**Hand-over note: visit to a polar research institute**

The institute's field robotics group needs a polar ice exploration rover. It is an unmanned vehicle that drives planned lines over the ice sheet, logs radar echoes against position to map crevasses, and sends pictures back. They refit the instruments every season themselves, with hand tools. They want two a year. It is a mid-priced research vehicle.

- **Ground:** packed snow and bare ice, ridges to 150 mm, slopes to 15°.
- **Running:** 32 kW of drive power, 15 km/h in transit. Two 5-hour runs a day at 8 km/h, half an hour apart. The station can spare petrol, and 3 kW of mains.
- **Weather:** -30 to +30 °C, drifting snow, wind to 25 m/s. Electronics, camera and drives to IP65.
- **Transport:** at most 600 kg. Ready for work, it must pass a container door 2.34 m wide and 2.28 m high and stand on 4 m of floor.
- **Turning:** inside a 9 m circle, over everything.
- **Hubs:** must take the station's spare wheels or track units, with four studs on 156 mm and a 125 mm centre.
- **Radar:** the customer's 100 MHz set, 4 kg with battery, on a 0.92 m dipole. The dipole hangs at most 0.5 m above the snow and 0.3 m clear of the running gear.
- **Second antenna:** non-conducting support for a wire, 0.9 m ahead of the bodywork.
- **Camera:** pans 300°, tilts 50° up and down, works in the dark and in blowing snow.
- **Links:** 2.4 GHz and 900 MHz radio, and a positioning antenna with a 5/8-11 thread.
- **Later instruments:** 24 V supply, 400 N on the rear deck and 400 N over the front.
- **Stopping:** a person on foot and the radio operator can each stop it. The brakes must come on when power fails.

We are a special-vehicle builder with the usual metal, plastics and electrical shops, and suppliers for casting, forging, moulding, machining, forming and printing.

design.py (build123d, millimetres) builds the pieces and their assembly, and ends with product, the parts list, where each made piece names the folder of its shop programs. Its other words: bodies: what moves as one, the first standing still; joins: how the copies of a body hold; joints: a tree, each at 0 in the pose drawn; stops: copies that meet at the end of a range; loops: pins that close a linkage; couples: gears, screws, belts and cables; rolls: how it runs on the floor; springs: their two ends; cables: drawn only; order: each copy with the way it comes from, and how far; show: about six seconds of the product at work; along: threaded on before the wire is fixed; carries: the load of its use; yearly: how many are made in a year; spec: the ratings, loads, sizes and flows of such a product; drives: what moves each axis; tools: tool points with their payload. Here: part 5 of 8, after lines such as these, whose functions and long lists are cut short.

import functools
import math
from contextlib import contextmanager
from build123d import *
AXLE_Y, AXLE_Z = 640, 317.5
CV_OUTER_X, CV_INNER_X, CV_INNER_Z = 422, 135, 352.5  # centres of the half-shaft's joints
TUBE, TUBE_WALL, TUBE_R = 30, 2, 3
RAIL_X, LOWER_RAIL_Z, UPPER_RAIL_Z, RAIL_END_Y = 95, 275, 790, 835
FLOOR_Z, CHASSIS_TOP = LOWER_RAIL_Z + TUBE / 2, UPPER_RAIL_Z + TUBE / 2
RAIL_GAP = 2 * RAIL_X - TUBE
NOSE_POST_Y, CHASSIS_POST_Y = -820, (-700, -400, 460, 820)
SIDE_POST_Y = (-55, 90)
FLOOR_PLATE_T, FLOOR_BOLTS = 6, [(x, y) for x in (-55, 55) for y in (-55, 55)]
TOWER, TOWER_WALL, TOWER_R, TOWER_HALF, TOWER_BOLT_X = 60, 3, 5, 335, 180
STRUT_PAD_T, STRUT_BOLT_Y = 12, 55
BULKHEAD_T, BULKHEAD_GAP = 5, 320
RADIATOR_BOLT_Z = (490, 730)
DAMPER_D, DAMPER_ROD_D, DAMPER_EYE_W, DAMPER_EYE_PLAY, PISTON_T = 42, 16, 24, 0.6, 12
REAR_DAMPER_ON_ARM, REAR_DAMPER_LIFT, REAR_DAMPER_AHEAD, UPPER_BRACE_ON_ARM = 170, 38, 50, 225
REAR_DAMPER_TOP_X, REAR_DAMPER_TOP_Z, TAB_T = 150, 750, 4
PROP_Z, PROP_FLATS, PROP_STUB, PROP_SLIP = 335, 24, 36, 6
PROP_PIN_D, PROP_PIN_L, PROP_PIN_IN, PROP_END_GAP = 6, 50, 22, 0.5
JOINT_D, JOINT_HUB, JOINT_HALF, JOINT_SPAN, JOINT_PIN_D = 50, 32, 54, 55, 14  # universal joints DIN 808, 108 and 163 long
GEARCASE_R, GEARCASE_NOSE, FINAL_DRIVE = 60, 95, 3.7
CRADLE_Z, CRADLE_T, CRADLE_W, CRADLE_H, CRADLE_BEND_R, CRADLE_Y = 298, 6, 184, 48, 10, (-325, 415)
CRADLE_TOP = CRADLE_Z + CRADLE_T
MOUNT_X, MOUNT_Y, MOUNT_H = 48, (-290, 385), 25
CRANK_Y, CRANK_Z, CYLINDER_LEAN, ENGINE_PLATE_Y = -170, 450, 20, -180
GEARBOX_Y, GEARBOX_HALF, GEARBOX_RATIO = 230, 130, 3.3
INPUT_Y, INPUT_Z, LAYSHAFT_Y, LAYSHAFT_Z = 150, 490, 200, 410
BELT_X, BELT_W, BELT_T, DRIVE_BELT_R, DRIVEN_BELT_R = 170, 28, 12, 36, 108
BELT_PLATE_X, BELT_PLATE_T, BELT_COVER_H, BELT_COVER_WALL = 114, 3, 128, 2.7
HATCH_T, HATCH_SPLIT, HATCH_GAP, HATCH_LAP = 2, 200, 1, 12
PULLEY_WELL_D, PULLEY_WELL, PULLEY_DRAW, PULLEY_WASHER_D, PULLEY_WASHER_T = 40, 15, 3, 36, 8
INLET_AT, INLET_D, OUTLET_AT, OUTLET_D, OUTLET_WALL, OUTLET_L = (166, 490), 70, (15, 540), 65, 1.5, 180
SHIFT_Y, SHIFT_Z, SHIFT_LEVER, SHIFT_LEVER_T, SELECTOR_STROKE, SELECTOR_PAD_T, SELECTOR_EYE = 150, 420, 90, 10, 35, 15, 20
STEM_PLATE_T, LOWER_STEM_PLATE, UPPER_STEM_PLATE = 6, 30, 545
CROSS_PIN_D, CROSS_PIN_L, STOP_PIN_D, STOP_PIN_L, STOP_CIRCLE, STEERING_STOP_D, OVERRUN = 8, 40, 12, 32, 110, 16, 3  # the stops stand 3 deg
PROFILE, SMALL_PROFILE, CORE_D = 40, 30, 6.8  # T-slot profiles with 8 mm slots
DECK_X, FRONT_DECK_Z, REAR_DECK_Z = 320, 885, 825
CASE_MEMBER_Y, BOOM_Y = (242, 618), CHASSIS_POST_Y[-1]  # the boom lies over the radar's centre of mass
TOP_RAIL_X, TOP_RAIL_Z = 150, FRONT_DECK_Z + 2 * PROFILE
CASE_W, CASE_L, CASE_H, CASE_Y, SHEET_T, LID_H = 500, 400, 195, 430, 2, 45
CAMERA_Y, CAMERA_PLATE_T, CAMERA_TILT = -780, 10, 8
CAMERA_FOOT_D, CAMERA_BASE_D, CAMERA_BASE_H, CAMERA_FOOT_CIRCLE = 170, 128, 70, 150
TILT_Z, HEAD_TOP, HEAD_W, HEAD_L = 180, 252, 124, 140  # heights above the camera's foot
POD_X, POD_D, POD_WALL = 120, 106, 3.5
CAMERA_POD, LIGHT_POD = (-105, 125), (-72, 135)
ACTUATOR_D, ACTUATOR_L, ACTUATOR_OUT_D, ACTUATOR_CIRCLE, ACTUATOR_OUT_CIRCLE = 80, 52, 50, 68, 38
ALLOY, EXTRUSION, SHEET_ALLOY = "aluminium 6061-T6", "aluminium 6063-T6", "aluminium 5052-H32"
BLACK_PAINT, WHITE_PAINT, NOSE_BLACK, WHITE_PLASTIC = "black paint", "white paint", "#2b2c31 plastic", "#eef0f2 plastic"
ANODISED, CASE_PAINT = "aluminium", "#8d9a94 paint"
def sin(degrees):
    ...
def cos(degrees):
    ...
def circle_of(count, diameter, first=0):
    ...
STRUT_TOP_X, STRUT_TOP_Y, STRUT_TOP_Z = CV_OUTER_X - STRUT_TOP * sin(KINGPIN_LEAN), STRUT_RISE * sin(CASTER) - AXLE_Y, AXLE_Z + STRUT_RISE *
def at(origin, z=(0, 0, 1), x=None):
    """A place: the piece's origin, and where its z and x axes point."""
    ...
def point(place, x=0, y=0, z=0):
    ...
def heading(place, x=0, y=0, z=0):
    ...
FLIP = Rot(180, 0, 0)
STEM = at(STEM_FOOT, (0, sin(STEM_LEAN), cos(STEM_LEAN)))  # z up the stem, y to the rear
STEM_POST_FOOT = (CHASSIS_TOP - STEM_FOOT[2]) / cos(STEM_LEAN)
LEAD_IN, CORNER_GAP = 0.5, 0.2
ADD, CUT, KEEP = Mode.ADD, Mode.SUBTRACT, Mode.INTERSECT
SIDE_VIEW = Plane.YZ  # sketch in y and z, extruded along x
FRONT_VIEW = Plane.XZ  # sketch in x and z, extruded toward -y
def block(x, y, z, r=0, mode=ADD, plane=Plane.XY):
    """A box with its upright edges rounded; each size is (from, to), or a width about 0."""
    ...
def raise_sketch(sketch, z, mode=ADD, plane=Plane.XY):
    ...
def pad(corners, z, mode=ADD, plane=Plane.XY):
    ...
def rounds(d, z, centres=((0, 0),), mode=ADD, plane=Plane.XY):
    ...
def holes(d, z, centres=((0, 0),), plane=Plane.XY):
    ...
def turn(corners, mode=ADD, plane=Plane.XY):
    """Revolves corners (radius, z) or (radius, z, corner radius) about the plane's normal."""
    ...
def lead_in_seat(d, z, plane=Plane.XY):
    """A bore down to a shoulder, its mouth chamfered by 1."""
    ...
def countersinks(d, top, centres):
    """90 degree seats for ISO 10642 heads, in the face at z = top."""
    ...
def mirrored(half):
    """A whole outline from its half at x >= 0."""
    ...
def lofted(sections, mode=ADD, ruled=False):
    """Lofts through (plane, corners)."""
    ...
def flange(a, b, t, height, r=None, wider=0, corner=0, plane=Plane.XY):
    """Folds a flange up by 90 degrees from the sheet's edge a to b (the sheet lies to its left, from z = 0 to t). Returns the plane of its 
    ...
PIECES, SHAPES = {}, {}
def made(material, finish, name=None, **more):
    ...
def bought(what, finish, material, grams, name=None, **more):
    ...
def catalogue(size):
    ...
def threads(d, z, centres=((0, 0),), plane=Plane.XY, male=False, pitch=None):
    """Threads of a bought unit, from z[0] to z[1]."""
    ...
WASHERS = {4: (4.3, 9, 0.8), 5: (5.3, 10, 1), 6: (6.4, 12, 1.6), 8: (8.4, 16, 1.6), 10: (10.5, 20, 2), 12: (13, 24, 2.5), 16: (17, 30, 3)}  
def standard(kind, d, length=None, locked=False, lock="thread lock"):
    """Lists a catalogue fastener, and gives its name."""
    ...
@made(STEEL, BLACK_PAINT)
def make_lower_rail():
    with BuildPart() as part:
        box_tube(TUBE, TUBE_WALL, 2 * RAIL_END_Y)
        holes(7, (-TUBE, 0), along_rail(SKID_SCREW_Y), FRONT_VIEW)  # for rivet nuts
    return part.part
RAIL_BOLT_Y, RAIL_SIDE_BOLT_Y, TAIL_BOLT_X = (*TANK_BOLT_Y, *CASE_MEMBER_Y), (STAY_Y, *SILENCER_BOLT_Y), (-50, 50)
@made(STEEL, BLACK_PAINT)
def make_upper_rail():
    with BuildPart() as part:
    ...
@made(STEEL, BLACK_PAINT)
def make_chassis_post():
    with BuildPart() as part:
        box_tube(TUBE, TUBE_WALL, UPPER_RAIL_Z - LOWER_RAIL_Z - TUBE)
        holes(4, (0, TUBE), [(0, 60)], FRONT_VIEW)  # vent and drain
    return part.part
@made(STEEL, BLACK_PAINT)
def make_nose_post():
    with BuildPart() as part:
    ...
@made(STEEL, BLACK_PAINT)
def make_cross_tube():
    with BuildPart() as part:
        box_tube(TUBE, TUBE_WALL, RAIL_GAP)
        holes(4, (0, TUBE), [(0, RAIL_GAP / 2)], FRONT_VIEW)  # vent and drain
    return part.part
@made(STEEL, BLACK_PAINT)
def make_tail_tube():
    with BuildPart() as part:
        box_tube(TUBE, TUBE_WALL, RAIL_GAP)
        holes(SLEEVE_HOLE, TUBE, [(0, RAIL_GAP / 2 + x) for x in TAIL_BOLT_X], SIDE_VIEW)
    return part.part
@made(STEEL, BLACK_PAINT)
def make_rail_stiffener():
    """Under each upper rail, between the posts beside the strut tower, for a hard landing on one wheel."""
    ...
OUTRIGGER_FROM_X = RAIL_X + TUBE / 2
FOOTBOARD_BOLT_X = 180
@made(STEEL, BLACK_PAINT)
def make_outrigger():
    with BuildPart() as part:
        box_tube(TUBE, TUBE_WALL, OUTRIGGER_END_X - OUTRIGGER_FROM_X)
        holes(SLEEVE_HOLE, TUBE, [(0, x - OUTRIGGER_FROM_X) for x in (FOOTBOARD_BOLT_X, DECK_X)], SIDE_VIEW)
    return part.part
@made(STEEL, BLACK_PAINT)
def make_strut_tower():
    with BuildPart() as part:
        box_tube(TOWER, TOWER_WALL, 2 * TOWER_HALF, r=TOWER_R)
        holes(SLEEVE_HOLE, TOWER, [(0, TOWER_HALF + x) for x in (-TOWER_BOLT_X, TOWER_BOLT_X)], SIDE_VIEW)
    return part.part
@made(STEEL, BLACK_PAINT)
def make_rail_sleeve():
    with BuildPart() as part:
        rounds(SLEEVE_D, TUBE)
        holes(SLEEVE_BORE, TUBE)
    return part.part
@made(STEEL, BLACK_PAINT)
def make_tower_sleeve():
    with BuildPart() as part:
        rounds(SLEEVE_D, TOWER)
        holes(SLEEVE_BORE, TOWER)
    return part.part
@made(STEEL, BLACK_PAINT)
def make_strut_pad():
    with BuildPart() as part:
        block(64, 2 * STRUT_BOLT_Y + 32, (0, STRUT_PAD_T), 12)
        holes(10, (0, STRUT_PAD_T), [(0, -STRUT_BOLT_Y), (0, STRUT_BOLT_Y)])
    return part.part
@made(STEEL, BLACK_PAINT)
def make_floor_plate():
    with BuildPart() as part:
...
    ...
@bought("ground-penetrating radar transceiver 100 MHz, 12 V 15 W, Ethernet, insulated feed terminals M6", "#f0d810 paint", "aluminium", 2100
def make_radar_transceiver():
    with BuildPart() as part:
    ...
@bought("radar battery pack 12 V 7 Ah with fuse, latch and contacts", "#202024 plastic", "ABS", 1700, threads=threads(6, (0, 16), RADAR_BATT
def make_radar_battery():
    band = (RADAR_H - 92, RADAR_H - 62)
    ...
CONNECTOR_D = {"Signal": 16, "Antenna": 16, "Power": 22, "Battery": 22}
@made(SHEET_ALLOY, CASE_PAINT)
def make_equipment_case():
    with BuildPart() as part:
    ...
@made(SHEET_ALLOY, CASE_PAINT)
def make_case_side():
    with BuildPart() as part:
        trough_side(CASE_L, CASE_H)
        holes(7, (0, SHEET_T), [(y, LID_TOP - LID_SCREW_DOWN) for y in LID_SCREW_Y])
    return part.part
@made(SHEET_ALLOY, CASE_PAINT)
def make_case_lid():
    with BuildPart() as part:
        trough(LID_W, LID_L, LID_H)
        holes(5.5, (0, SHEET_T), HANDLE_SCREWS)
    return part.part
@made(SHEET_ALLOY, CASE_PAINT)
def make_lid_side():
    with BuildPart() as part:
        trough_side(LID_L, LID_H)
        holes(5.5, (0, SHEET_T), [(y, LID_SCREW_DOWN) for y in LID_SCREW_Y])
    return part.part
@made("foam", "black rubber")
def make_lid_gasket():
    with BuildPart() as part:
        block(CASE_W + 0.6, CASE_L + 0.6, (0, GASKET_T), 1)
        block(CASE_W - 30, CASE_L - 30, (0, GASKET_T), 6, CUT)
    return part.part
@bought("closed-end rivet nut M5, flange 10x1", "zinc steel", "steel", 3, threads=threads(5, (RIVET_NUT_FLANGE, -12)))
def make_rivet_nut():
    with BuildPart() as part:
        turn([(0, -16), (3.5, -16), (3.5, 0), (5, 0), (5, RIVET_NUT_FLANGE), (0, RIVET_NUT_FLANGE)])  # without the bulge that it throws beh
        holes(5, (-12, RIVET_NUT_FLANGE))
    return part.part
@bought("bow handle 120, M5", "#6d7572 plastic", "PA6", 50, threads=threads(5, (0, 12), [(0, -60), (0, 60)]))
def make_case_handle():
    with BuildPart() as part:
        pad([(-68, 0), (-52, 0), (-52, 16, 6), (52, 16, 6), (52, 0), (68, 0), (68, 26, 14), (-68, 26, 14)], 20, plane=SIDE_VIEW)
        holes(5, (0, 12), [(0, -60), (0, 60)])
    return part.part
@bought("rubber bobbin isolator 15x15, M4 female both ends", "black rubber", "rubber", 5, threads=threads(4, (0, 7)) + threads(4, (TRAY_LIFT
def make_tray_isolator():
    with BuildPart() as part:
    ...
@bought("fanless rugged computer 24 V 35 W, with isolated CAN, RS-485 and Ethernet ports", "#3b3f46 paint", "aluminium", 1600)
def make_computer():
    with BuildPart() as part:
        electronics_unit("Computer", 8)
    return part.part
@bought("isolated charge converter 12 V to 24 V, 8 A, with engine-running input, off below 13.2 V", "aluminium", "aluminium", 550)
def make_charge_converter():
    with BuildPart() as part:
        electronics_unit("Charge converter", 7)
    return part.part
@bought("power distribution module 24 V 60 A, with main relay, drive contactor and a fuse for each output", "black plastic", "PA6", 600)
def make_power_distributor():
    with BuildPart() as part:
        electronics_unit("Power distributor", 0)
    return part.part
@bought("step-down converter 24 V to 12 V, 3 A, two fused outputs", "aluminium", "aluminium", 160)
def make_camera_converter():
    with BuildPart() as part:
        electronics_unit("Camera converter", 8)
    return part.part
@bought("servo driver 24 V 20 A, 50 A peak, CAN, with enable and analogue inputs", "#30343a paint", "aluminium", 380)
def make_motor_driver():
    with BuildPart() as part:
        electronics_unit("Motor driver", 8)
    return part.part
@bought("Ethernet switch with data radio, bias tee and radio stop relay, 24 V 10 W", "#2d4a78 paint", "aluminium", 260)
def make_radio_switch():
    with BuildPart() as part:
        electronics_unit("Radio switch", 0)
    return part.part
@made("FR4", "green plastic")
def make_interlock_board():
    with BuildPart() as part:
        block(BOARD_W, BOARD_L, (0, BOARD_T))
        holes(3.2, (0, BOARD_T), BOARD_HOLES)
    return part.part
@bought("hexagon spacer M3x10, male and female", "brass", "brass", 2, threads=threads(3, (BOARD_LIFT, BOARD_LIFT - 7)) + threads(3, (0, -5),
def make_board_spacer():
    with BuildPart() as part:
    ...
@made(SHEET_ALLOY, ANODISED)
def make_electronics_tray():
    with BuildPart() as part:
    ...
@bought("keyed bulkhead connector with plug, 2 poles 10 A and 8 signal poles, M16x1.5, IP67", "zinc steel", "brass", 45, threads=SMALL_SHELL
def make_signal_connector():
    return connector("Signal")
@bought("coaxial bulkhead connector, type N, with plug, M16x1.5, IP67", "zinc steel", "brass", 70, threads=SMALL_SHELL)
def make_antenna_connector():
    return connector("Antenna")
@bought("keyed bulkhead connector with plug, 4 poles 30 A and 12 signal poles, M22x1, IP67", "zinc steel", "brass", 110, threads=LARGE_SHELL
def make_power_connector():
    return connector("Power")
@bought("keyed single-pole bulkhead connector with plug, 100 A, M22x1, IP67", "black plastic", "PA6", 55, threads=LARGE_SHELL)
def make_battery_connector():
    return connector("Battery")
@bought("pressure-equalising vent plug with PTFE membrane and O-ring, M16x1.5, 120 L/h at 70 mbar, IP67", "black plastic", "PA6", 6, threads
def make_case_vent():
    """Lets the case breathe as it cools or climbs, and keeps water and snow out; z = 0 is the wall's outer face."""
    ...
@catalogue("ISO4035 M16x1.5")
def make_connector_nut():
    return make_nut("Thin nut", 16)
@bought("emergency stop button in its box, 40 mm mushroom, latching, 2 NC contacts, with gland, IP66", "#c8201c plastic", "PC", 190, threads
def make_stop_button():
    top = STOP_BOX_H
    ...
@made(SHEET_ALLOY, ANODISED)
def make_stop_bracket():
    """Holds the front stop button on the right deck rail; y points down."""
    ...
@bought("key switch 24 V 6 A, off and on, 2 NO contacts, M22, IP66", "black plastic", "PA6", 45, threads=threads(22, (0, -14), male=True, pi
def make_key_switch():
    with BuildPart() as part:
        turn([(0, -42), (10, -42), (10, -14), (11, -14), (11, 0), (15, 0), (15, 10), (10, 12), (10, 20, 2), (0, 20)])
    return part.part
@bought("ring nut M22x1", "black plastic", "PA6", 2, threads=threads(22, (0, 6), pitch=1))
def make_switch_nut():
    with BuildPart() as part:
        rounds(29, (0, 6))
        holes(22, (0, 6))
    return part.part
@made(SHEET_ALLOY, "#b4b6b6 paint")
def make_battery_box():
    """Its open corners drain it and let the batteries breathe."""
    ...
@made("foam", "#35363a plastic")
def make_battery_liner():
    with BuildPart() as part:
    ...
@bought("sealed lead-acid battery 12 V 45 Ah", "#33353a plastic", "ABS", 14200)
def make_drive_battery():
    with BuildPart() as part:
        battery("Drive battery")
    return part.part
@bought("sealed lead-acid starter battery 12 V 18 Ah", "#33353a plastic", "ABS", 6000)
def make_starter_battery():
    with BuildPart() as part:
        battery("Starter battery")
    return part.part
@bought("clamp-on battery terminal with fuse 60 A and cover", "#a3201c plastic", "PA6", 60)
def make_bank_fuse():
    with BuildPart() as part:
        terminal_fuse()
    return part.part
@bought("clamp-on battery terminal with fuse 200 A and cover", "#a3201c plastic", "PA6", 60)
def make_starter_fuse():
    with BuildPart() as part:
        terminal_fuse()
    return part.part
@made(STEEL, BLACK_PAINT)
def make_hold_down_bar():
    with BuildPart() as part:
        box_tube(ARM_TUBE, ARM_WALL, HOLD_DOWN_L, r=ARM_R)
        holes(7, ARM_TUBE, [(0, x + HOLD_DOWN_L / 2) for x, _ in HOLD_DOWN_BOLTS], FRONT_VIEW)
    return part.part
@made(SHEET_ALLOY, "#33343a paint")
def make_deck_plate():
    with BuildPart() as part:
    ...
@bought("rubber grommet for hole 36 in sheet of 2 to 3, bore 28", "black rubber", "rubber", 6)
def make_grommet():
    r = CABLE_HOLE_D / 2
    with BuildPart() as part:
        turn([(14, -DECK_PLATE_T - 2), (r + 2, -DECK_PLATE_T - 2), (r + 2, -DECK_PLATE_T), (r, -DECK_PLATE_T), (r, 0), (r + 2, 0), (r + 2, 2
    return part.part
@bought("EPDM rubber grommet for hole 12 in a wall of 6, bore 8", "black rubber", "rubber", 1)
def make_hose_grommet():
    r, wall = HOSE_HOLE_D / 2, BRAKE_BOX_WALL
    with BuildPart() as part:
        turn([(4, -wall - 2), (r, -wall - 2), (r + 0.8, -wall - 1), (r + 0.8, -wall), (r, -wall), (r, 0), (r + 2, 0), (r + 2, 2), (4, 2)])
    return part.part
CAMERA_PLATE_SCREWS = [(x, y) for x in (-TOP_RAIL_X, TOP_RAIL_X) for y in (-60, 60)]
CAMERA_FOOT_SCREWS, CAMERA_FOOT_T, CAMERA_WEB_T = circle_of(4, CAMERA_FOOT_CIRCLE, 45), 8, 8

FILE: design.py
ACTUATOR_SCREWS, OUTPUT_SCREWS, OUTPUT_RISE = circle_of(4, ACTUATOR_CIRCLE, 45), circle_of(4, ACTUATOR_OUT_CIRCLE, 45), 12
OUTPUT_PIN, OUTPUT_PIN_D, OUTPUT_PIN_L = circle_of(1, ACTUATOR_OUT_CIRCLE, 22.5), 3, 16
TABLE_Z, TABLE_T, NECK_BORE, NECK_D, NECK_Z = CAMERA_BASE_H + 2, 8, 126, 134, (66, 84)
CUP_BORE, CUP_FLANGE_T, CUP_HOLE, CUP_DEPTH, CUP_WALL = 116, 8, 90, 47, 3
CORD, GROOVE_DEPTH, GROOVE_W, LAND_PLAY = 3, 2.4, 4, 0.2  # the O-rings are squeezed by a fifth
PAN_SEAL_D, PAN_SEAL_W, TILT_SEAL_W, SEAL_SHIM_D, SEAL_SHIM_T, LIP_PRESS = 110, 8, 7, 68, 0.5, 0.2  # V-rings at their fitted widths
V_RING_STRETCH = 1.025
YOKE_Z, YOKE_T, YOKE_X, YOKE_W = TABLE_Z + TABLE_T, 4, 44, 76
POD_BOSS_X, POD_BOSS_D, POD_BOSS_T, HEAD_WALL = POD_X - POD_D / 2 - 1, 62, 15, 3
LIMITER_D, LIMITER_HEAD_T = 7, 1
HEAD_SCREWS = [(y, z) for y in (-26, 26) for z in (104, 222)]
POD_SHELF, MODULE_SCREWS = -34, [(0, -30), (0, 30)]
LIGHT_SIDE_SCREWS, LIGHT_PAD_X, LIGHT_SCREW_SEAT = [(-8, 0), (68, 0)], 33, POD_D / 2 - 0.5

@made(SHEET_ALLOY, "#1d1f26 paint")
def make_camera_plate():
    with BuildPart() as part:
        block(2 * TOP_RAIL_X + PROFILE, 180, (0, CAMERA_PLATE_T), 8)
        holes(CUP_HOLE, (0, CAMERA_PLATE_T))
        holes(6.6, (0, CAMERA_PLATE_T), CAMERA_PLATE_SCREWS)
        holes(6, (0, CAMERA_PLATE_T), CAMERA_FOOT_SCREWS)
    return part.part


@made(ALLOY, WHITE_PAINT)
def make_camera_base():
    """The pan seal sits on the step at its top, and the connector cup in the bore of its foot."""
    r, foot, web = CAMERA_BASE_D / 2, CAMERA_FOOT_D / 2, CAMERA_BASE_H - CAMERA_WEB_T
    bore, seal, ledge = CUP_BORE / 2, PAN_SEAL_D / 2, TABLE_Z - PAN_SEAL_W
    with BuildPart() as part:
        turn([(bore + 0.8, 0), (foot, 0), (foot, CAMERA_FOOT_T - 1), (foot - 1, CAMERA_FOOT_T), (r, CAMERA_FOOT_T, 3), (r, ledge - 2), (r - 2, ledge), (seal, ledge), (seal, CAMERA_BASE_H - LEAD_IN),
              (seal - LEAD_IN, CAMERA_BASE_H), (ACTUATOR_OUT_D / 2 + 2, CAMERA_BASE_H), (ACTUATOR_OUT_D / 2 + 2, web), (bore - 10, web), (bore - 2, web - 8), (bore - 2, CUP_FLANGE_T), (bore, CUP_FLANGE_T), (bore, 2)])
        holes(6.6, (0, CAMERA_FOOT_T), CAMERA_FOOT_SCREWS)
        holes(4.5, (web, CAMERA_BASE_H), ACTUATOR_SCREWS)
        countersinks(4, CAMERA_BASE_H, ACTUATOR_SCREWS)
    return part.part


def grooved_rim(bore, thickness):
    """Corners of a disc's rim from z = 0 up, with the groove of the O-ring that seals it in a bore."""
    land, root, low, high = bore / 2 - LAND_PLAY, bore / 2 - GROOVE_DEPTH, (thickness - GROOVE_W) / 2, (thickness + GROOVE_W) / 2
    return [(land, 0), (land, low), (root, low), (root, high), (land, high), (land, thickness - LEAD_IN), (land - LEAD_IN, thickness)]


@made(ALLOY, "#1d1f26 paint")
def make_connector_cup():
    """Hangs through the camera plate and shuts the base from below; the base holds its flange down."""
    r, hole = CUP_HOLE / 2 - 0.5, CONNECTOR_D["Power"] / 2 + 0.25
    with BuildPart() as part:
        turn([(hole, -CUP_DEPTH), (r, -CUP_DEPTH, 4), (r, 0), *grooved_rim(CUP_BORE, CUP_FLANGE_T), (r - CUP_WALL, CUP_FLANGE_T), (r - CUP_WALL, CUP_WALL - CUP_DEPTH, 1), (hole, CUP_WALL - CUP_DEPTH)])
    return part.part


@made(ALLOY, ANODISED)
def make_pan_table():
    """The head's floor, on the pan output: the pan seal's lip runs under it, and the head's neck laps over its rim."""
    pilot, seat = ACTUATOR_OUT_D / 2 + 0.05, CAMERA_BASE_H - CAMERA_WEB_T + OUTPUT_RISE - TABLE_Z
    with BuildPart() as part:
        turn([(pilot + LEAD_IN, 0), *grooved_rim(NECK_BORE, TABLE_T), (11, TABLE_T), (11, seat), (pilot, seat), (pilot, LEAD_IN)])
        holes(4.5, (0, TABLE_T), OUTPUT_SCREWS)
    return part.part


def o_ring(bore):
    with BuildPart() as part:
        Torus((bore - CORD) / 2, CORD / 2)
    return part.part


@catalogue(f"ORING {CUP_BORE - 2 * CORD}x{CORD}")
def make_cup_seal():
    return o_ring(CUP_BORE)


@catalogue(f"ORING {NECK_BORE - 2 * CORD}x{CORD}")
def make_neck_seal():
    return o_ring(NECK_BORE)


def v_ring(d, height, body, fitted):
    """Stretched on its seat, its back on z = 0; the lip presses on the face at the fitted width."""
    seat, rim = d / 2 / V_RING_STRETCH, d / 2 + height
    with BuildPart() as part:
        turn([(seat, 0), (rim, 0), (rim, body - 2), (d / 2 + 2, body - 1.5), (rim, fitted - 0.7), (rim - 0.5, fitted + LIP_PRESS), (d / 2, body), (seat, body)])
    return part.part


@bought("V-ring seal VL-110, NBR, -40 to 100 C, greased", "black rubber", "rubber", 14)
def make_pan_seal():
    return v_ring(PAN_SEAL_D, 6.5, 6, PAN_SEAL_W)


@bought("V-ring seal VA-50, NBR, -40 to 100 C, greased", "black rubber", "rubber", 5)
def make_tilt_seal():
    return v_ring(ACTUATOR_OUT_D, 5, 5.5, TILT_SEAL_W)


@bought("stainless shim ring DIN 988 55x68x0.5", "stainless steel", "stainless steel 304", 5)
def make_seal_shim():
    """The face on which a tilt seal's lip runs. It is bedded in silicone, so the nylon can shrink behind it in the cold."""
    with BuildPart() as part:
        rounds(SEAL_SHIM_D, (0, SEAL_SHIM_T))
        holes(55, (0, SEAL_SHIM_T))
    return part.part


ACTUATOR = "hollow-shaft servo actuator 24 V 30 W, strain wave gear size 14, 100:1, 7.8 N m at its output, absolute encoder, power-off brake, crossed-roller bearing"


@bought(ACTUATOR, "#3a3d44 paint", "aluminium", 620, threads=threads(4, (0, -10), ACTUATOR_SCREWS))
def make_camera_actuator():
    """z = 0 is its mounting face."""
    with BuildPart() as part:
        turn([(0, -ACTUATOR_L), (ACTUATOR_D / 2 - 6, -ACTUATOR_L), (ACTUATOR_D / 2 - 4, -22), (ACTUATOR_D / 2, -20), (ACTUATOR_D / 2, 0), (0, 0)])
        holes(ACTUATOR_OUT_D + 0.1, (-10, 0))
        holes(26.1, (-ACTUATOR_L, 0))
        holes(4, (-10, 0), ACTUATOR_SCREWS)
    return part.part


@bought(ACTUATOR, "steel", "steel", 190, threads=threads(4, (OUTPUT_RISE, 0), OUTPUT_SCREWS))
def make_camera_actuator_output():
    with BuildPart() as part:
        turn([(11, -ACTUATOR_L), (13, -ACTUATOR_L), (13, -9.9), (ACTUATOR_OUT_D / 2, -9.9), (ACTUATOR_OUT_D / 2, OUTPUT_RISE), (11, OUTPUT_RISE)])
        holes(4, (0, OUTPUT_RISE), OUTPUT_SCREWS)
        holes(OUTPUT_PIN_D, (OUTPUT_RISE - 8, OUTPUT_RISE), OUTPUT_PIN)
    return part.part


@bought("spring pin ISO 8752 3x16", "blackened steel", "spring steel", 0.6)
def make_output_pin():
    with BuildPart() as part:
        spring_pin(OUTPUT_PIN_D, OUTPUT_PIN_L)
    return part.part


@made(SHEET_ALLOY, ANODISED)
def make_camera_yoke():
    half, edge = YOKE_W / 2, YOKE_X - YOKE_T
    with BuildPart() as part:
        pad([(-32, -half, 20), (edge, -half), (edge, half), (-32, half, 20)], (0, YOKE_T))
        cheek = flange((edge, -half), (edge, half), YOKE_T, HEAD_SCREWS[1][1] + 8 - YOKE_Z, corner=8)
        holes(22, (0, YOKE_T))
        holes(4.5, (0, YOKE_T), OUTPUT_SCREWS)
        holes(ACTUATOR_OUT_D + 3, (-YOKE_T, 0), [(0, TILT_Z - YOKE_Z)], cheek)
        holes(4.5, (-YOKE_T, 0), [(y, z + TILT_Z - YOKE_Z) for y, z in ACTUATOR_SCREWS], cheek)
        holes(4, (-YOKE_T, 0), [(y, z - YOKE_Z) for y, z in HEAD_SCREWS], cheek)
    return part.part


TILT_FLANGE_FROM, TILT_HUB_L, TILT_CABLE_X = YOKE_X + OUTPUT_RISE, 32, -24
TILT_SET_SCREW, TILT_FLAT, TILT_FLAT_W = 26, 9, 6
TILT_OUTPUT_TURN, TILT_SCREW_SEAT = 45, POD_BOSS_X - 4.5  # the flange's own screws lie between those of the pod
TILT_FLANGE_SCREWS, TILT_FLANGE_PIN = ([tuple(point(Rot(0, 0, TILT_OUTPUT_TURN), x, y))[:2] for x, y in centres] for centres in (OUTPUT_SCREWS, OUTPUT_PIN))


@made(ALLOY, "#1d1f26 paint")
def make_tilt_shaft():
    """z runs along the tilt axis toward the left. Its flange is centred, screwed and pinned on the actuator's output, and carries the illuminator's pod."""
    r = ACTUATOR_OUT_D / 2
    with BuildPart() as part:
        turn([(6, 1 - POD_BOSS_X), (9.5, 1 - POD_BOSS_X), (9.98, 1.5 - POD_BOSS_X), (9.98, TILT_FLANGE_FROM - 7), (10.98, TILT_FLANGE_FROM - 6), (10.98, TILT_FLANGE_FROM),
              (r, TILT_FLANGE_FROM), (r, POD_BOSS_X), (6, POD_BOSS_X)])
        holes(4.5, (TILT_FLANGE_FROM, POD_BOSS_X), TILT_FLANGE_SCREWS)
        holes(8, (TILT_SCREW_SEAT, POD_BOSS_X), TILT_FLANGE_SCREWS)
        holes(OUTPUT_PIN_D, (TILT_FLANGE_FROM, POD_BOSS_X), TILT_FLANGE_PIN)
        holes(4, (TILT_FLANGE_FROM, POD_BOSS_X), OUTPUT_SCREWS)
        holes(11, (0, 12), [(0, TILT_CABLE_X)], SIDE_VIEW)  # the pods' cables enter here
        block((TILT_FLAT, r), 2 * r, TILT_FLAT_W, mode=CUT, plane=Plane.XY.offset(TILT_SET_SCREW - POD_BOSS_X))  # the flat that clocks and locates the hub
    return part.part


@bought("rubber cable bush for hole 11, bore 9.4", "black rubber", "rubber", 0.5)
def make_cable_bush():
    with BuildPart() as part:
        turn([(4.7, -3), (5.7, -3), (5.7, 0), (7.5, 0), (7.5, 1.5), (4.7, 1.5)])
    return part.part


@bought("rubber blanking plug for hole 8", "#e4e6e8 plastic", "silicone", 0.4)
def make_blanking_plug():
    with BuildPart() as part:
        turn([(0, -5), (3.7, -5), (4.3, -4), (4.3, 0), (5, 0), (5, 0.8), (0, 1.2)])
    return part.part


@made(ALLOY, "#1d1f26 paint")
def make_tilt_hub():
    r = ACTUATOR_OUT_D / 2
    with BuildPart() as part:
        turn([(10.01, 0), (r, 0), (r, 16), (18, 16), (18, TILT_HUB_L), (10.5, TILT_HUB_L), (10.01, TILT_HUB_L - 0.5)])
        holes(4, (0, 11), OUTPUT_SCREWS)
        holes(5, (0, 18), [(0, TILT_SET_SCREW)], SIDE_VIEW)
    return part.part


HEAD_ROWS = [(NECK_Z[1] - 2, 130, 130, 62), (110, HEAD_W, HEAD_L, 34), (170, HEAD_W, HEAD_L + 4, 26), (222, HEAD_W, HEAD_L - 4, 24), (243, HEAD_W - 4, 112, 24), (HEAD_TOP, HEAD_W - 22, 70, 22)]  # height, width, length, corner
SEAL_SHIM_X = POD_BOSS_X - TILT_SEAL_W - SEAL_SHIM_T
HEAD_PORT = Plane((-12, 80, 175), x_dir=(1, 0, 0), z_dir=(0, 1, 0))  # the service port in the head's back
HEAD_PORT_W, HEAD_PORT_H, HEAD_COVER_LAP, HEAD_GASKET_W, HEAD_GASKET_T, HEAD_GASKET_BED = 64, 70, 12, 5, 3, 2
HEAD_COVER_SCREWS = [(x, y) for x in (-38, 38) for y in (-41, 41)]


def head_port(beyond, z, mode=ADD, plane=Plane.XY):
    """The port's outline, this much larger all round."""
    block(HEAD_PORT_W + 2 * beyond, HEAD_PORT_H + 2 * beyond, z, 7 if beyond == HEAD_COVER_LAP else 7 + beyond, mode, plane)


@made("PA12", WHITE_PLASTIC)
def make_head_shell():
    """A hood without a seam, so that no joint crosses its roof or the seat of a seal."""
    def rows(wall):
        return [(Plane.XY.offset(z - wall * (z > 230)), mirrored([(w / 2 - wall, wall - l / 2, r - wall), (w / 2 - wall, l / 2 - wall, r - wall)])) for z, w, l, r in HEAD_ROWS]

    bore, (low, high), axis = NECK_BORE / 2, NECK_Z, [(0, TILT_Z)]
    with BuildPart() as part:
        lofted(rows(0))
        turn([(0, low), (NECK_D / 2, low), (NECK_D / 2, high - 0.5), (NECK_D / 2 - 0.5, high), (0, high)])
        head_port(HEAD_COVER_LAP, (-35, 0), plane=HEAD_PORT)
        lofted(rows(HEAD_WALL), CUT)
        turn([(0, low), (bore + 1.5, low), (bore, low + 4), (bore, HEAD_ROWS[0][0]), (0, HEAD_ROWS[0][0])], CUT)
        head_port(0, (-35, 0), CUT, HEAD_PORT)
        head_port(HEAD_GASKET_W + 0.5, (-HEAD_GASKET_BED, 0), CUT, HEAD_PORT)
        holes(2.3, (-9, 0), HEAD_COVER_SCREWS, HEAD_PORT)
        for side in (-1, 1):  # the tilt seals' seats
            rounds(SEAL_SHIM_D + 8, (side * (SEAL_SHIM_X - 2), side * (HEAD_W / 2 + 1)), axis, plane=SIDE_VIEW)
            holes(SEAL_SHIM_D + 0.6, (side * SEAL_SHIM_X, side * HEAD_W), axis, SIDE_VIEW)
        holes(ACTUATOR_OUT_D + 2, 2 * HEAD_W, axis, SIDE_VIEW)
        rounds(15, (YOKE_X + YOKE_T, HEAD_W / 2 - 1.5), HEAD_SCREWS, plane=SIDE_VIEW)
        holes(10, (YOKE_X + YOKE_T + 4, HEAD_W), HEAD_SCREWS, SIDE_VIEW)
        holes(4.5, (YOKE_X, HEAD_W), HEAD_SCREWS, SIDE_VIEW)
    return part.part


@made(SHEET_ALLOY, WHITE_PAINT)
def make_head_cover():
    """The leads are threaded and the hub's set screw is driven through the port under it."""
    with BuildPart() as part:
        head_port(HEAD_COVER_LAP, (0, SHEET_T))
        holes(3.3, (0, SHEET_T), HEAD_COVER_SCREWS)
    return part.part


@made("foam", "black rubber")
def make_head_gasket():
    with BuildPart() as part:
        head_port(HEAD_GASKET_W, (0, HEAD_GASKET_T))
        head_port(0, (0, HEAD_GASKET_T), CUT)
    return part.part


@bought("headed compression limiter for M4, 7 across, 15 under its head", "brass", "brass", 3.5)
def make_pod_sleeve():
    """Takes the screw's pull past the pod's nylon; z = 0 lies on the flange."""
    bore, r, top = 2.15, LIMITER_D / 2, POD_BOSS_T + LIMITER_HEAD_T
    with BuildPart() as part:
        turn([(bore, 0), (r, 0), (r, POD_BOSS_T), (r + 2, POD_BOSS_T), (r + 2, top), (bore, top)])
    return part.part


ALONG_POD = Plane((0, 0, 0), x_dir=(1, 0, 0), z_dir=(0, 1, 0))
BEZEL_D, BEZEL_L, WINDOW_D, WINDOW_T = 92, 10, 82, 3


def pod(front, rear, side):
    """A tube along y about its own axis, closed at the rear; its boss faces the head."""
    r, t, boss = POD_D / 2, POD_WALL, POD_X - POD_BOSS_X
    turn([(BEZEL_D / 2 + 0.2, front), (r - 2, front), (r, front + 3), (r, rear - 22), (r - 1.5, rear - 21), (r - 1.5, rear, 14), (0, rear), (0, rear - t), (r - 1.5 - t, rear - t, 10), (r - 1.5 - t, rear - 24),
          (r - t, rear - 26), (r - t, front + BEZEL_L + 6), (BEZEL_D / 2 - 2, front + BEZEL_L + 2), (BEZEL_D / 2 - 2, front + BEZEL_L), (BEZEL_D / 2 + 0.2, front + BEZEL_L)], plane=ALONG_POD)
    rounds(POD_BOSS_D, (-side * boss, -side * (boss - POD_BOSS_T)), plane=SIDE_VIEW)
    block(26, 84, (2 - r, POD_SHELF))
    holes(12, (-side * boss, 0), plane=SIDE_VIEW)
    holes(LIMITER_D + 0.3, (-side * boss, 0), OUTPUT_SCREWS, SIDE_VIEW)
    holes(8, (0, side * POD_D), OUTPUT_SCREWS, SIDE_VIEW)  # for the driver
    holes(4.5, (-POD_D, 0), MODULE_SCREWS)
    holes(8.5, (-POD_D, POD_SHELF - 8), MODULE_SCREWS)


@made("PA12", WHITE_PLASTIC)
def make_illuminator_pod():
    with BuildPart() as part:
        pod(*LIGHT_POD, 1)
        pad([(LIGHT_POD[1] - 50, 50), (LIGHT_POD[1] - 30, 66, 3), (LIGHT_POD[1] - 16, 48)], 14, plane=SIDE_VIEW)  # fin
        rounds(11, (LIGHT_PAD_X, POD_D / 2 - 2), LIGHT_SIDE_SCREWS, plane=SIDE_VIEW)
        holes(4.5, (0, POD_D), LIGHT_SIDE_SCREWS, SIDE_VIEW)
        holes(10, (LIGHT_SCREW_SEAT, POD_D), LIGHT_SIDE_SCREWS, SIDE_VIEW)
    return part.part


WIPER_AT, WIPER_D, WIPER_L, WIPER_WAY = (32, -56), 22, 78, 12
WIPER_BLADE, WIPER_LIFT, WIPER_PRESS, WIPER_PARK, WIPER_SWEEP = (29, 90), 6, 0.2, 20, 68


@made("PA12", WHITE_PLASTIC)
def make_camera_pod():
    front, rear = CAMERA_POD
    nest, nest_d, nest_l = Plane((WIPER_AT[0], front, WIPER_AT[1]), x_dir=(1, 0, 0), z_dir=(0, -1, 0)), WIPER_D + 6, WIPER_L + WIPER_WAY + 9
    with BuildPart() as part:
        rounds(nest_d, (-nest_l, 0), plane=nest)  # the wiper's nest, and the web that it hangs on
        block(nest_d, (0, -WIPER_AT[1]), (-nest_l, 0), plane=nest)
        holes(POD_D - 6, CAMERA_POD, plane=ALONG_POD)
        with BuildSketch(mode=Mode.PRIVATE) as shield:
            Circle(POD_D / 2 + 3)
            Circle(POD_D / 2 - 1, mode=CUT)
            with Locations((0, 44)):
                Rectangle(POD_D, 40, mode=KEEP)
        raise_sketch(shield.sketch, (-front + 16, 24 - rear), plane=FRONT_VIEW)  # sun shield
        pod(front, rear, -1)
        lead_in_seat(WIPER_D + 0.3, (-WIPER_L, 0), nest)
        holes(12, (-WIPER_L - WIPER_WAY - 6, 0), plane=nest)
        holes(8, (WIPER_AT[1], -30), [(WIPER_AT[0], front + WIPER_L + WIPER_WAY)])  # the wiper's lead passes into the pod
    return part.part


@made(ALLOY, "#1d1f26 paint")
def make_window_bezel():
    """The window lies flush in its front rebate."""
    r, seat = BEZEL_D / 2, WINDOW_D / 2 + 0.2
    with BuildPart() as part:
        turn([(seat - 3, 0), (r - 0.5, 0), (r, 0.5), (r, BEZEL_L), (seat + 0.3, BEZEL_L), (seat, BEZEL_L - 0.3), (seat, BEZEL_L - WINDOW_T), (seat - 3, BEZEL_L - WINDOW_T)])
    return part.part


@bought("toughened glass disc 82x3, ground edge", "clear", "glass", 40)
def make_pod_window():
    with BuildPart() as part:
        rounds(WINDOW_D, (0, WINDOW_T))
    return part.part


@bought("zoom block camera 30x, Ethernet, 12 V 5 W", "#26242a paint", "aluminium", 380, threads=threads(4, (POD_SHELF, POD_SHELF + 8), MODULE_SCREWS))
def make_zoom_camera():
    with BuildPart() as part:
        block(50, (-45, 50), (POD_SHELF, 28), 4)
        rounds(66, (40, -CAMERA_POD[0] - BEZEL_L - 6), plane=FRONT_VIEW)
        holes(50, (-CAMERA_POD[0] - BEZEL_L - 10, -CAMERA_POD[0]), plane=FRONT_VIEW)
        holes(4, (POD_SHELF, POD_SHELF + 8), MODULE_SCREWS)
    return part.part


@bought("infrared laser illuminator 12 V 10 W", "#9aa3b4 paint", "aluminium", 420, threads=threads(4, (POD_SHELF, POD_SHELF + 8), MODULE_SCREWS) + threads(4, (LIGHT_PAD_X, LIGHT_PAD_X - 12), LIGHT_SIDE_SCREWS, SIDE_VIEW))
def make_illuminator():
    with BuildPart() as part:
        rounds(64, (-80, -LIGHT_POD[0] - BEZEL_L - 6), plane=FRONT_VIEW)
        block(24, 80, (POD_SHELF, -20))
        rounds(11, (0, LIGHT_PAD_X), LIGHT_SIDE_SCREWS, plane=SIDE_VIEW)
        holes(4, (LIGHT_PAD_X - 12, LIGHT_PAD_X), LIGHT_SIDE_SCREWS, SIDE_VIEW)
        holes(48, (-LIGHT_POD[0] - BEZEL_L - 10, -LIGHT_POD[0]), plane=FRONT_VIEW)
        holes(4, (POD_SHELF, POD_SHELF + 8), MODULE_SCREWS)
    return part.part


WIPER = "brushless servo gearmotor 12 V 2 W with built-in driver on CAN, planetary gearbox, 0.15 N m, encoder, IP65, with wiper arm and blade"


@bought(WIPER, "black plastic", "steel", 140)
def make_wiper_motor():
    with BuildPart() as part:
        rounds(WIPER_D, (-WIPER_L, 1))
        holes(4.1, (-10, 1))
    return part.part


@bought(WIPER, BLACK_PAINT, "aluminium", 7)
def make_wiper():
    with BuildPart() as part:
        rounds(4, (-9.9, 2))
        rounds(12, (1.5, WIPER_LIFT + 3))
        pad([(0, -4), (WIPER_BLADE[1], -2, 1), (WIPER_BLADE[1], 2, 1), (0, 4)], (WIPER_LIFT, WIPER_LIFT + 3))
    return part.part


@bought(WIPER, "black rubber", "silicone", 1)
def make_wiper_blade():
    with BuildPart() as part:
        pad(mirrored([(0.3, -WIPER_PRESS), (1.5, 3), (1.5, WIPER_LIFT)]), WIPER_BLADE, plane=SIDE_VIEW)
    return part.part


# ================================================================ assembly: each copy is placed in the order in which it goes in
PLACES, BODIES, JOINS, ORDER = {}, {"frame": []}, [], []
JOINTS, LOOPS, STOPS, SPRINGS, COUPLES, DRIVES = [], [], [], [], [], []
BODY, STEPS, SLOT_NUTS = ["frame"], [ORDER], {}
UP, DOWN, LEFT, RIGHT, AHEAD, BEHIND = (0, 0, 1), (0, 0, -1), (1, 0, 0), (-1, 0, 0), (0, -1, 0), (0, 1, 0)
SIDES = {"left": 1, "right": -1}


def numbers(vector):
    return [round(v, 4) + 0.0 for v in vector]


def copy_of(name, place, body=None):
    PLACES.setdefault(name, []).append(place)
    copy = f"{name}-{len(PLACES[name])}"
    BODIES.setdefault(body or BODY[-1], []).append(copy)
    return copy


def step(copies, way, travel):
    """way: the direction that the copies come from, or a list of straight moves from their place outward."""
    how = {"path": [numbers(move) for move in way]} if isinstance(way, list) else {"from": numbers(Vector(way).normalized()), "travel": travel}
    STEPS[-1].append({"put": copies, **how} if STEPS[-1] else {"put": copies})


def put(name, place, way=None, travel=100, body=None, **joins):
    """One copy; it comes along its own z unless a way is given. joins: weld=[copies], press=[copies] and so on."""
    copy = copy_of(name, place, body)
    step([copy], way or heading(place, z=1), travel)
    JOINS.extend([copy, other, kind] for kind, others in joins.items() for other in others)
    return copy


def put_unit(parts, way, travel=100):
    """The parts (name, place, body) of one bought unit."""
    copies = [copy_of(*part) for part in parts]
    step(copies, way, travel)
    return copies


def fasteners(name, place, centres, travel, way=None):
    return put_unit([(name, place * Pos(x, y), None) for x, y in centres], way or heading(place, z=1), travel)


def screws(kind, d, length, place, centres=((0, 0),), way=None, travel=None, locked=True, lock="thread lock"):
    """The engine shakes them all: each is locked, unless a lock nut or plastic grips it."""
    return fasteners(standard(kind, d, length, locked and kind != "Tapping screw", lock), place, centres, travel or length + 5, way)


def nuts(kind, d, place, centres=((0, 0),), way=None):
    return fasteners(standard(kind, d), place, centres, 2 * d, way)


def bolts(kind, d, length, grip, place, centres=((0, 0),), nut_way=None):
    """Screws through a grip, with lock nuts behind it."""
    screws(kind, d, length, place, centres, locked=False)
    nuts("Lock nut", d, place * Pos(0, 0, -grip) * FLIP, [(x, -y) for x, y in centres], nut_way)


def screws_on_washers(length, place, centres, travel):
    """M6 screws that bear on plastics, which liquid thread lock would crack."""
    fasteners(standard("Washer", 6), place, centres, travel)
    screws("Button screw", 6, length, place * Pos(0, 0, WASHERS[6][2]), centres, travel=travel, lock="nylon patch")


@contextmanager
def moving(body):
    BODY.append(body)
    yield
    BODY.pop()


@contextmanager
def group(name, way, travel=100):
    """What is put inside is built aside, and then goes in as one."""
    STEPS.append([])
    yield
    steps = STEPS.pop()
    STEPS[-1].append({"group": name, "steps": steps})
    first = not any("put" in s for s in STEPS[-1])
    step(["@" + name], way, travel)
    if first:
        STEPS[-1][-1] = {"put": ["@" + name]}


def joint(name, kind, on, origin, axis, moves=None, **more):
    JOINTS.append({"name": name, "type": kind, "on": on, "moves": moves or name, "at": numbers(origin), "axis": numbers(axis), **more})


def loop(a, b, origin, axis=None):
    LOOPS.append({"between": [a, b], "at": numbers(origin), **({"axis": numbers(axis)} if axis else {"type": "ball"})})

def copies(name):
    shape = SHAPES[name]()
    return [place * shape for place in PLACES[name]]


def sleeves(tube, centres, way, name="Rail sleeve"):
    JOINS.extend([copy, tube, "weld"] for copy in put_unit([(name, at(centre, way), None) for centre in centres], way, 80))


def weld_chassis():
    lower = {s: put("Lower rail", at((s * RAIL_X, -RAIL_END_Y, LOWER_RAIL_Z), BEHIND), UP) for s in (1,)}
    across = [put("Cross tube", at((-RAIL_GAP / 2, y, LOWER_RAIL_Z), LEFT), RIGHT, weld=[lower[1]]) for y in (NOSE_POST_Y, *SIDE_POST_Y, CHASSIS_POST_Y[-1])]
    plates = [put("Floor plate", Pos(0, y, FLOOR_Z - FLOOR_PLATE_T), RIGHT, weld=[lower[1]]) for y in (-AXLE_Y, AXLE_Y)]
    plates += [put("Mount plate", Pos(0, y, CRADLE_Z - MOUNT_H - FLOOR_PLATE_T), RIGHT, weld=[lower[1]]) for y in MOUNT_Y]
    lower[-1] = put("Lower rail", at((-RAIL_X, -RAIL_END_Y, LOWER_RAIL_Z), BEHIND), RIGHT, weld=across + plates)
    for name, axle in (("Front bulkhead", -AXLE_Y), ("Rear bulkhead", AXLE_Y)):
        for y in (axle - BULKHEAD_GAP / 2, axle + BULKHEAD_GAP / 2 + BULKHEAD_T):
            put(name, at((0, y, 0), AHEAD), UP, weld=lower.values())
    posts, upper = {}, {}
    for s in (1, -1):
        for y in SIDE_POST_Y:
            outrigger = put("Outrigger", at((s * OUTRIGGER_FROM_X, y, LOWER_RAIL_Z), (s, 0, 0), UP), weld=[lower[s]])
            sleeves(outrigger, [(s * x, y, LOWER_RAIL_Z) for x in (FOOTBOARD_BOLT_X, DECK_X)], UP)
        posts[s] = [put("Nose post" if y == NOSE_POST_Y else "Chassis post", Pos(s * RAIL_X, y, FLOOR_Z), weld=[lower[s]]) for y in (NOSE_POST_Y, *CHASSIS_POST_Y)]
        sleeves(posts[s][0], [(s * RAIL_X, NOSE_POST_Y, z) for z in RADIATOR_BOLT_Z], AHEAD)
    put("Lower stem plate", STEM * Pos(0, 0, LOWER_STEM_PLATE), UP, 400, weld=[posts[1][1], posts[-1][1]])
    put("Selector pad", at((-RAIL_X - TUBE / 2, CHASSIS_POST_Y[2], SHIFT_Z + SHIFT_LEVER), RIGHT), weld=[posts[-1][3]])
    for s in (1, -1):
        stiffener = put("Rail stiffener", at((s * RAIL_X, CHASSIS_POST_Y[0] + TUBE / 2, UPPER_RAIL_Z - TUBE), BEHIND), UP, weld=posts[s][1:3])
        upper[s] = put("Upper rail", at((s * RAIL_X, -RAIL_END_Y, UPPER_RAIL_Z), BEHIND), UP, weld=[*posts[s], stiffener])
        sleeves(upper[s], [(s * RAIL_X, y, UPPER_RAIL_Z) for y in RAIL_BOLT_Y], UP)
        sleeves(upper[s], [(s * RAIL_X, y, UPPER_RAIL_Z) for y in RAIL_SIDE_BOLT_Y], (s, 0, 0))
        for y in (-(DAMPER_EYE_W + DAMPER_EYE_PLAY) / 2 - TAB_T, (DAMPER_EYE_W + DAMPER_EYE_PLAY) / 2):
            put("Damper hanger", at((s * REAR_DAMPER_TOP_X, AXLE_Y - REAR_DAMPER_AHEAD + y + TAB_T * (s > 0), REAR_DAMPER_TOP_Z), (0, -s, 0), (s, 0, 0)), (s, 0, 0), weld=[upper[s]])
    for y in (NOSE_POST_Y, *CHASSIS_POST_Y[1:-1]):
        put("Cross tube", at((-RAIL_GAP / 2, y, UPPER_RAIL_Z), LEFT), UP, weld=upper.values())
    tail = put("Tail tube", at((-RAIL_GAP / 2, BOOM_Y, UPPER_RAIL_Z), LEFT, UP), UP, weld=upper.values())
    sleeves(tail, [(x, BOOM_Y, UPPER_RAIL_Z) for x in TAIL_BOLT_X], UP)
    tower = put("Strut tower", at((-TOWER_HALF, -AXLE_Y, CHASSIS_TOP + TOWER / 2), LEFT, UP), UP, weld=upper.values())
    sleeves(tower, [(x, -AXLE_Y, CHASSIS_TOP + TOWER / 2) for x in (-TOWER_BOLT_X, TOWER_BOLT_X)], UP, "Tower sleeve")
    for s in (1, -1):
        put("Strut pad", Pos(s * STRUT_TOP_X, STRUT_TOP_Y, CHASSIS_TOP - STRUT_PAD_T), DOWN, weld=[tower])
    stem_posts = [put("Stem post", STEM * Pos(s * RAIL_X, 0, STEM_POST_FOOT) * Rot(0, 0, 90), weld=[upper[s]]) for s in (1, -1)]
    with group("upper stem plate", heading(STEM, z=1)):
        plate = put("Upper stem plate", STEM * Pos(0, 0, UPPER_STEM_PLATE))
        for way in (-1, 1):
            put("Steering stop", STEM * Rot(0, 0, way * STOP_ANGLE) * Pos(STOP_CIRCLE / 2, 0, UPPER_STEM_PLATE) * FLIP, travel=30, weld=[plate])
    JOINS.extend([plate, post, "weld"] for post in stem_posts)


OUTPUTS = {}


def rail_mount(y, side, way, name="Rail mount", height=MOUNT_H):
    """A rubber mount on an upper rail's face that looks this way along x; gives its free end."""
    face = at((side * RAIL_X + way * TUBE / 2, y, UPPER_RAIL_Z), (way, 0, 0))
    put(name, face, travel=20)
    screws("Hex bolt", 8, 40, face * Pos(0, 0, -TUBE) * FLIP)
    return face * Pos(0, 0, height)


def fit_cradle():
    for y in MOUNT_Y:
        foot, centres = Pos(0, y, CRADLE_Z - MOUNT_H), [(-MOUNT_X, 0), (MOUNT_X, 0)]
        fasteners("Engine mount", foot, centres, 40)
        screws("Hex bolt", 10, 16, foot * Pos(0, 0, -FLOOR_PLATE_T) * FLIP, centres)
    with group("engine cradle", [(0, 0, 10), (400, 0, 0)]):
        cradle = put("Engine cradle", Pos(0, 0, CRADLE_Z))
        JOINS.extend([boss, cradle, "weld"] for boss in fasteners("Engine boss", Pos(0, ENGINE_PLATE_Y, CRADLE_TOP), FLOOR_BOLTS, 60))
    for y in MOUNT_Y:
        screws("Hex bolt", 10, 16, Pos(0, y, CRADLE_TOP), centres)


def coupling_pin(hub, place, shaft):
    """Through the hub of the yoke that stands at place."""
    put("Coupling pin", place * at((-PROP_PIN_L / 2, 0, PROP_PIN_IN - JOINT_HALF), LEFT), travel=PROP_PIN_L + 2, body="propeller shaft", press=[hub, shaft])


def fit_axles(output):
    """Each axle is driven through two universal joints and a sliding end."""
    quarter, rising = Rot(0, 0, 90), {way: [(0, way * (PROP_STUB + 3), 0), (0, 0, 25), (0, way * 400, 0)] for way in (-1, 1)}
    near, far = at((0, GEARBOX_Y - OUTPUT_END - JOINT_HALF, PROP_Z), AHEAD, UP), at((0, JOINT_HALF - PINION_END, PROP_Z), BEHIND, UP)
    with moving("propeller shaft"), group("front propeller shaft", AHEAD, 950):
        bar = put("Front propeller shaft", at((0, FRONT_SHAFT_Y[1], PROP_Z), AHEAD, UP))
        joints = [put_unit([("Splined yoke", place, None), ("Joint cross", place, None), ("Hexagon yoke", place * quarter * FLIP, None)], heading(place, z=-1), 45) for place in (near, far)]
        coupling_pin(joints[0][2], near * quarter * FLIP, bar)
    case = Pos(0, -AXLE_Y, CV_INNER_Z)
    _, pinion, *hubs = put_unit([("Front gearcase", case, "frame"), ("Front gearcase pinion", at((0, -AXLE_Y, PROP_Z), BEHIND, UP), "propeller shaft"),
                                 *[("Front gearcase hub", at(case.position, (side, 0, 0)), f"{name} front axle") for name, side in SIDES.items()]], rising[-1])
    coupling_pin(joints[0][0], near, output)
    coupling_pin(joints[1][0], far, pinion)
    for name, hub in zip(SIDES, hubs):
        OUTPUTS[f"{name} front"] = hub, f"{name} front axle"
        joint(f"{name} front axle", "hinge", "frame", point(case, SIDES[name] * GEARCASE_HALF / 2), LEFT)
        COUPLES.append({"follows": f"{name} front axle", "drive": "propeller shaft", "ratio": 1 / FINAL_DRIVE, "between": [hub, pinion], "unit": True})
    near = at((0, GEARBOX_Y + OUTPUT_END + JOINT_HALF, PROP_Z), BEHIND, UP)
    far, case = near * Pos(0, 0, JOINT_SPAN) * FLIP, Pos(0, AXLE_Y, CV_INNER_Z) * Rot(0, 0, 180)
    with moving("propeller shaft"):
        double = put_unit([*[(name, place, None) for name in ("Double joint yoke", "Double joint cross") for place in (near, far)], ("Double joint middle", near * quarter, None)], BEHIND, 500)
    coupling_pin(double[0], near, output)
    _, spool, pinion = put_unit([("Gearcase", case, "frame"), ("Gearcase output", at(case.position, LEFT), "rear axle"), ("Gearcase pinion", at((0, AXLE_Y, PROP_Z), AHEAD, UP), "propeller shaft")], rising[1])
    OUTPUTS.update({f"{name} rear": (spool, "rear axle") for name in SIDES})
    joint("rear axle", "hinge", "frame", case.position, LEFT)
    COUPLES.insert(0, {"follows": "propeller shaft", "drive": "rear axle", "ratio": FINAL_DRIVE, "between": [pinion, spool], "unit": True})
    for y in (-AXLE_Y, AXLE_Y):
        screws("Hex bolt", 10, 20, Pos(0, y, FLOOR_Z - FLOOR_PLATE_T) * FLIP, FLOOR_BOLTS)


BELT_PLATE = at((BELT_PLATE_X, CRANK_Y, CRANK_Z), LEFT, (0, cos(BELT_SLOPE), sin(BELT_SLOPE)))
BELT_MOUTH = BELT_PLATE * Pos(0, 0, BELT_PLATE_T + BELT_COVER_H)


def fit_variator():
    """Gives the two pulleys and their belt."""
    plate, floor = BELT_PLATE, BELT_PLATE * Pos(0, 0, BELT_PLATE_T + BELT_COVER_WALL)
    with group("belt plate", LEFT, 250):
        sheet = put("Belt plate", plate)
        put("Outlet duct", at((BELT_PLATE_X + BELT_PLATE_T, *OUTLET_AT), RIGHT, UP), travel=20, weld=[sheet])
        JOINS.extend([nut, sheet, "press"] for nut in fasteners("Clinch nut", plate * FLIP, BELT_COVER_SCREWS, 10))
    screws("Button screw", 8, 20, plate * Pos(0, 0, BELT_PLATE_T), BELT_PLATE_SCREWS)
    with group("belt cover", LEFT, 150):
        cover = put("Belt cover", BELT_MOUTH * FLIP)
        JOINS.extend([nut, cover, "crimp"] for nut in fasteners("Rivet nut", BELT_MOUTH, FRONT_HATCH_SCREWS + HATCH_SCREWS, 20))
    fasteners(standard("Washer", 5), floor, BELT_COVER_SCREWS, BELT_COVER_H)
    screws("Button screw", 5, 10, floor * Pos(0, 0, WASHERS[5][2]), BELT_COVER_SCREWS, travel=BELT_COVER_H + 10, lock="nylon patch")
    pulleys = []
    for name, body, y, z in (("Drive pulley", "crankshaft", CRANK_Y, CRANK_Z), ("Driven pulley", "gearbox input", INPUT_Y, INPUT_Z)):
        with moving(body):
            pulleys.append(put(name, at((0, y, z), LEFT), travel=130))
            put("Pulley washer", at((PULLEY_HUB_X, y, z), LEFT), travel=40)
            screws("Hex bolt", 10, 35, at((PULLEY_HUB_X + PULLEY_WASHER_T, y, z), LEFT), travel=60)
    belt = copy_of("Variator belt", plate * Pos(0, 0, BELT_X - BELT_PLATE_X))
    STEPS[-1].append({"put": [belt], "in_place": "wound"})  # an endless belt, rolled over the opened sheaves
    return pulleys, belt


def shut_belt_case():
    """Both hatches come down through the finished deck, as after a change of the belt."""
    inlet, outside = at((BELT_MOUTH.position.X, *INLET_AT), LEFT), BELT_MOUTH * Pos(0, 0, HATCH_T)
    with group("belt hatch", [(10, 0, 0), (0, 0, 130), (0, -275, 0), (0, 0, 750)]):
        put("Belt hatch", BELT_MOUTH)
        put("Inlet snorkel", inlet * Pos(0, 0, HATCH_T), travel=20)
        screws("Tapping screw", 4.2, 16, inlet * FLIP, [(x, -y) for x, y in SNORKEL_SCREWS])
    with group("front belt hatch", [(10, 0, 0), (0, 0, 880)]):
        front = put("Front belt hatch", BELT_MOUTH)
        put("Hatch lap", outside, travel=20, weld=[front])
    outward, upward, round_the_post = [(200, 0, 0)], [(13, 0, 0), (0, 0, 600)], [(13, 0, 0), (0, -45, 0), (200, 0, 0)]
    for centre, way in zip(FRONT_HATCH_SCREWS + HATCH_SCREWS, (outward, outward, upward, outward, upward, round_the_post, upward, outward, outward, outward)):
        put("Wing screw", outside * Pos(*centre), way)
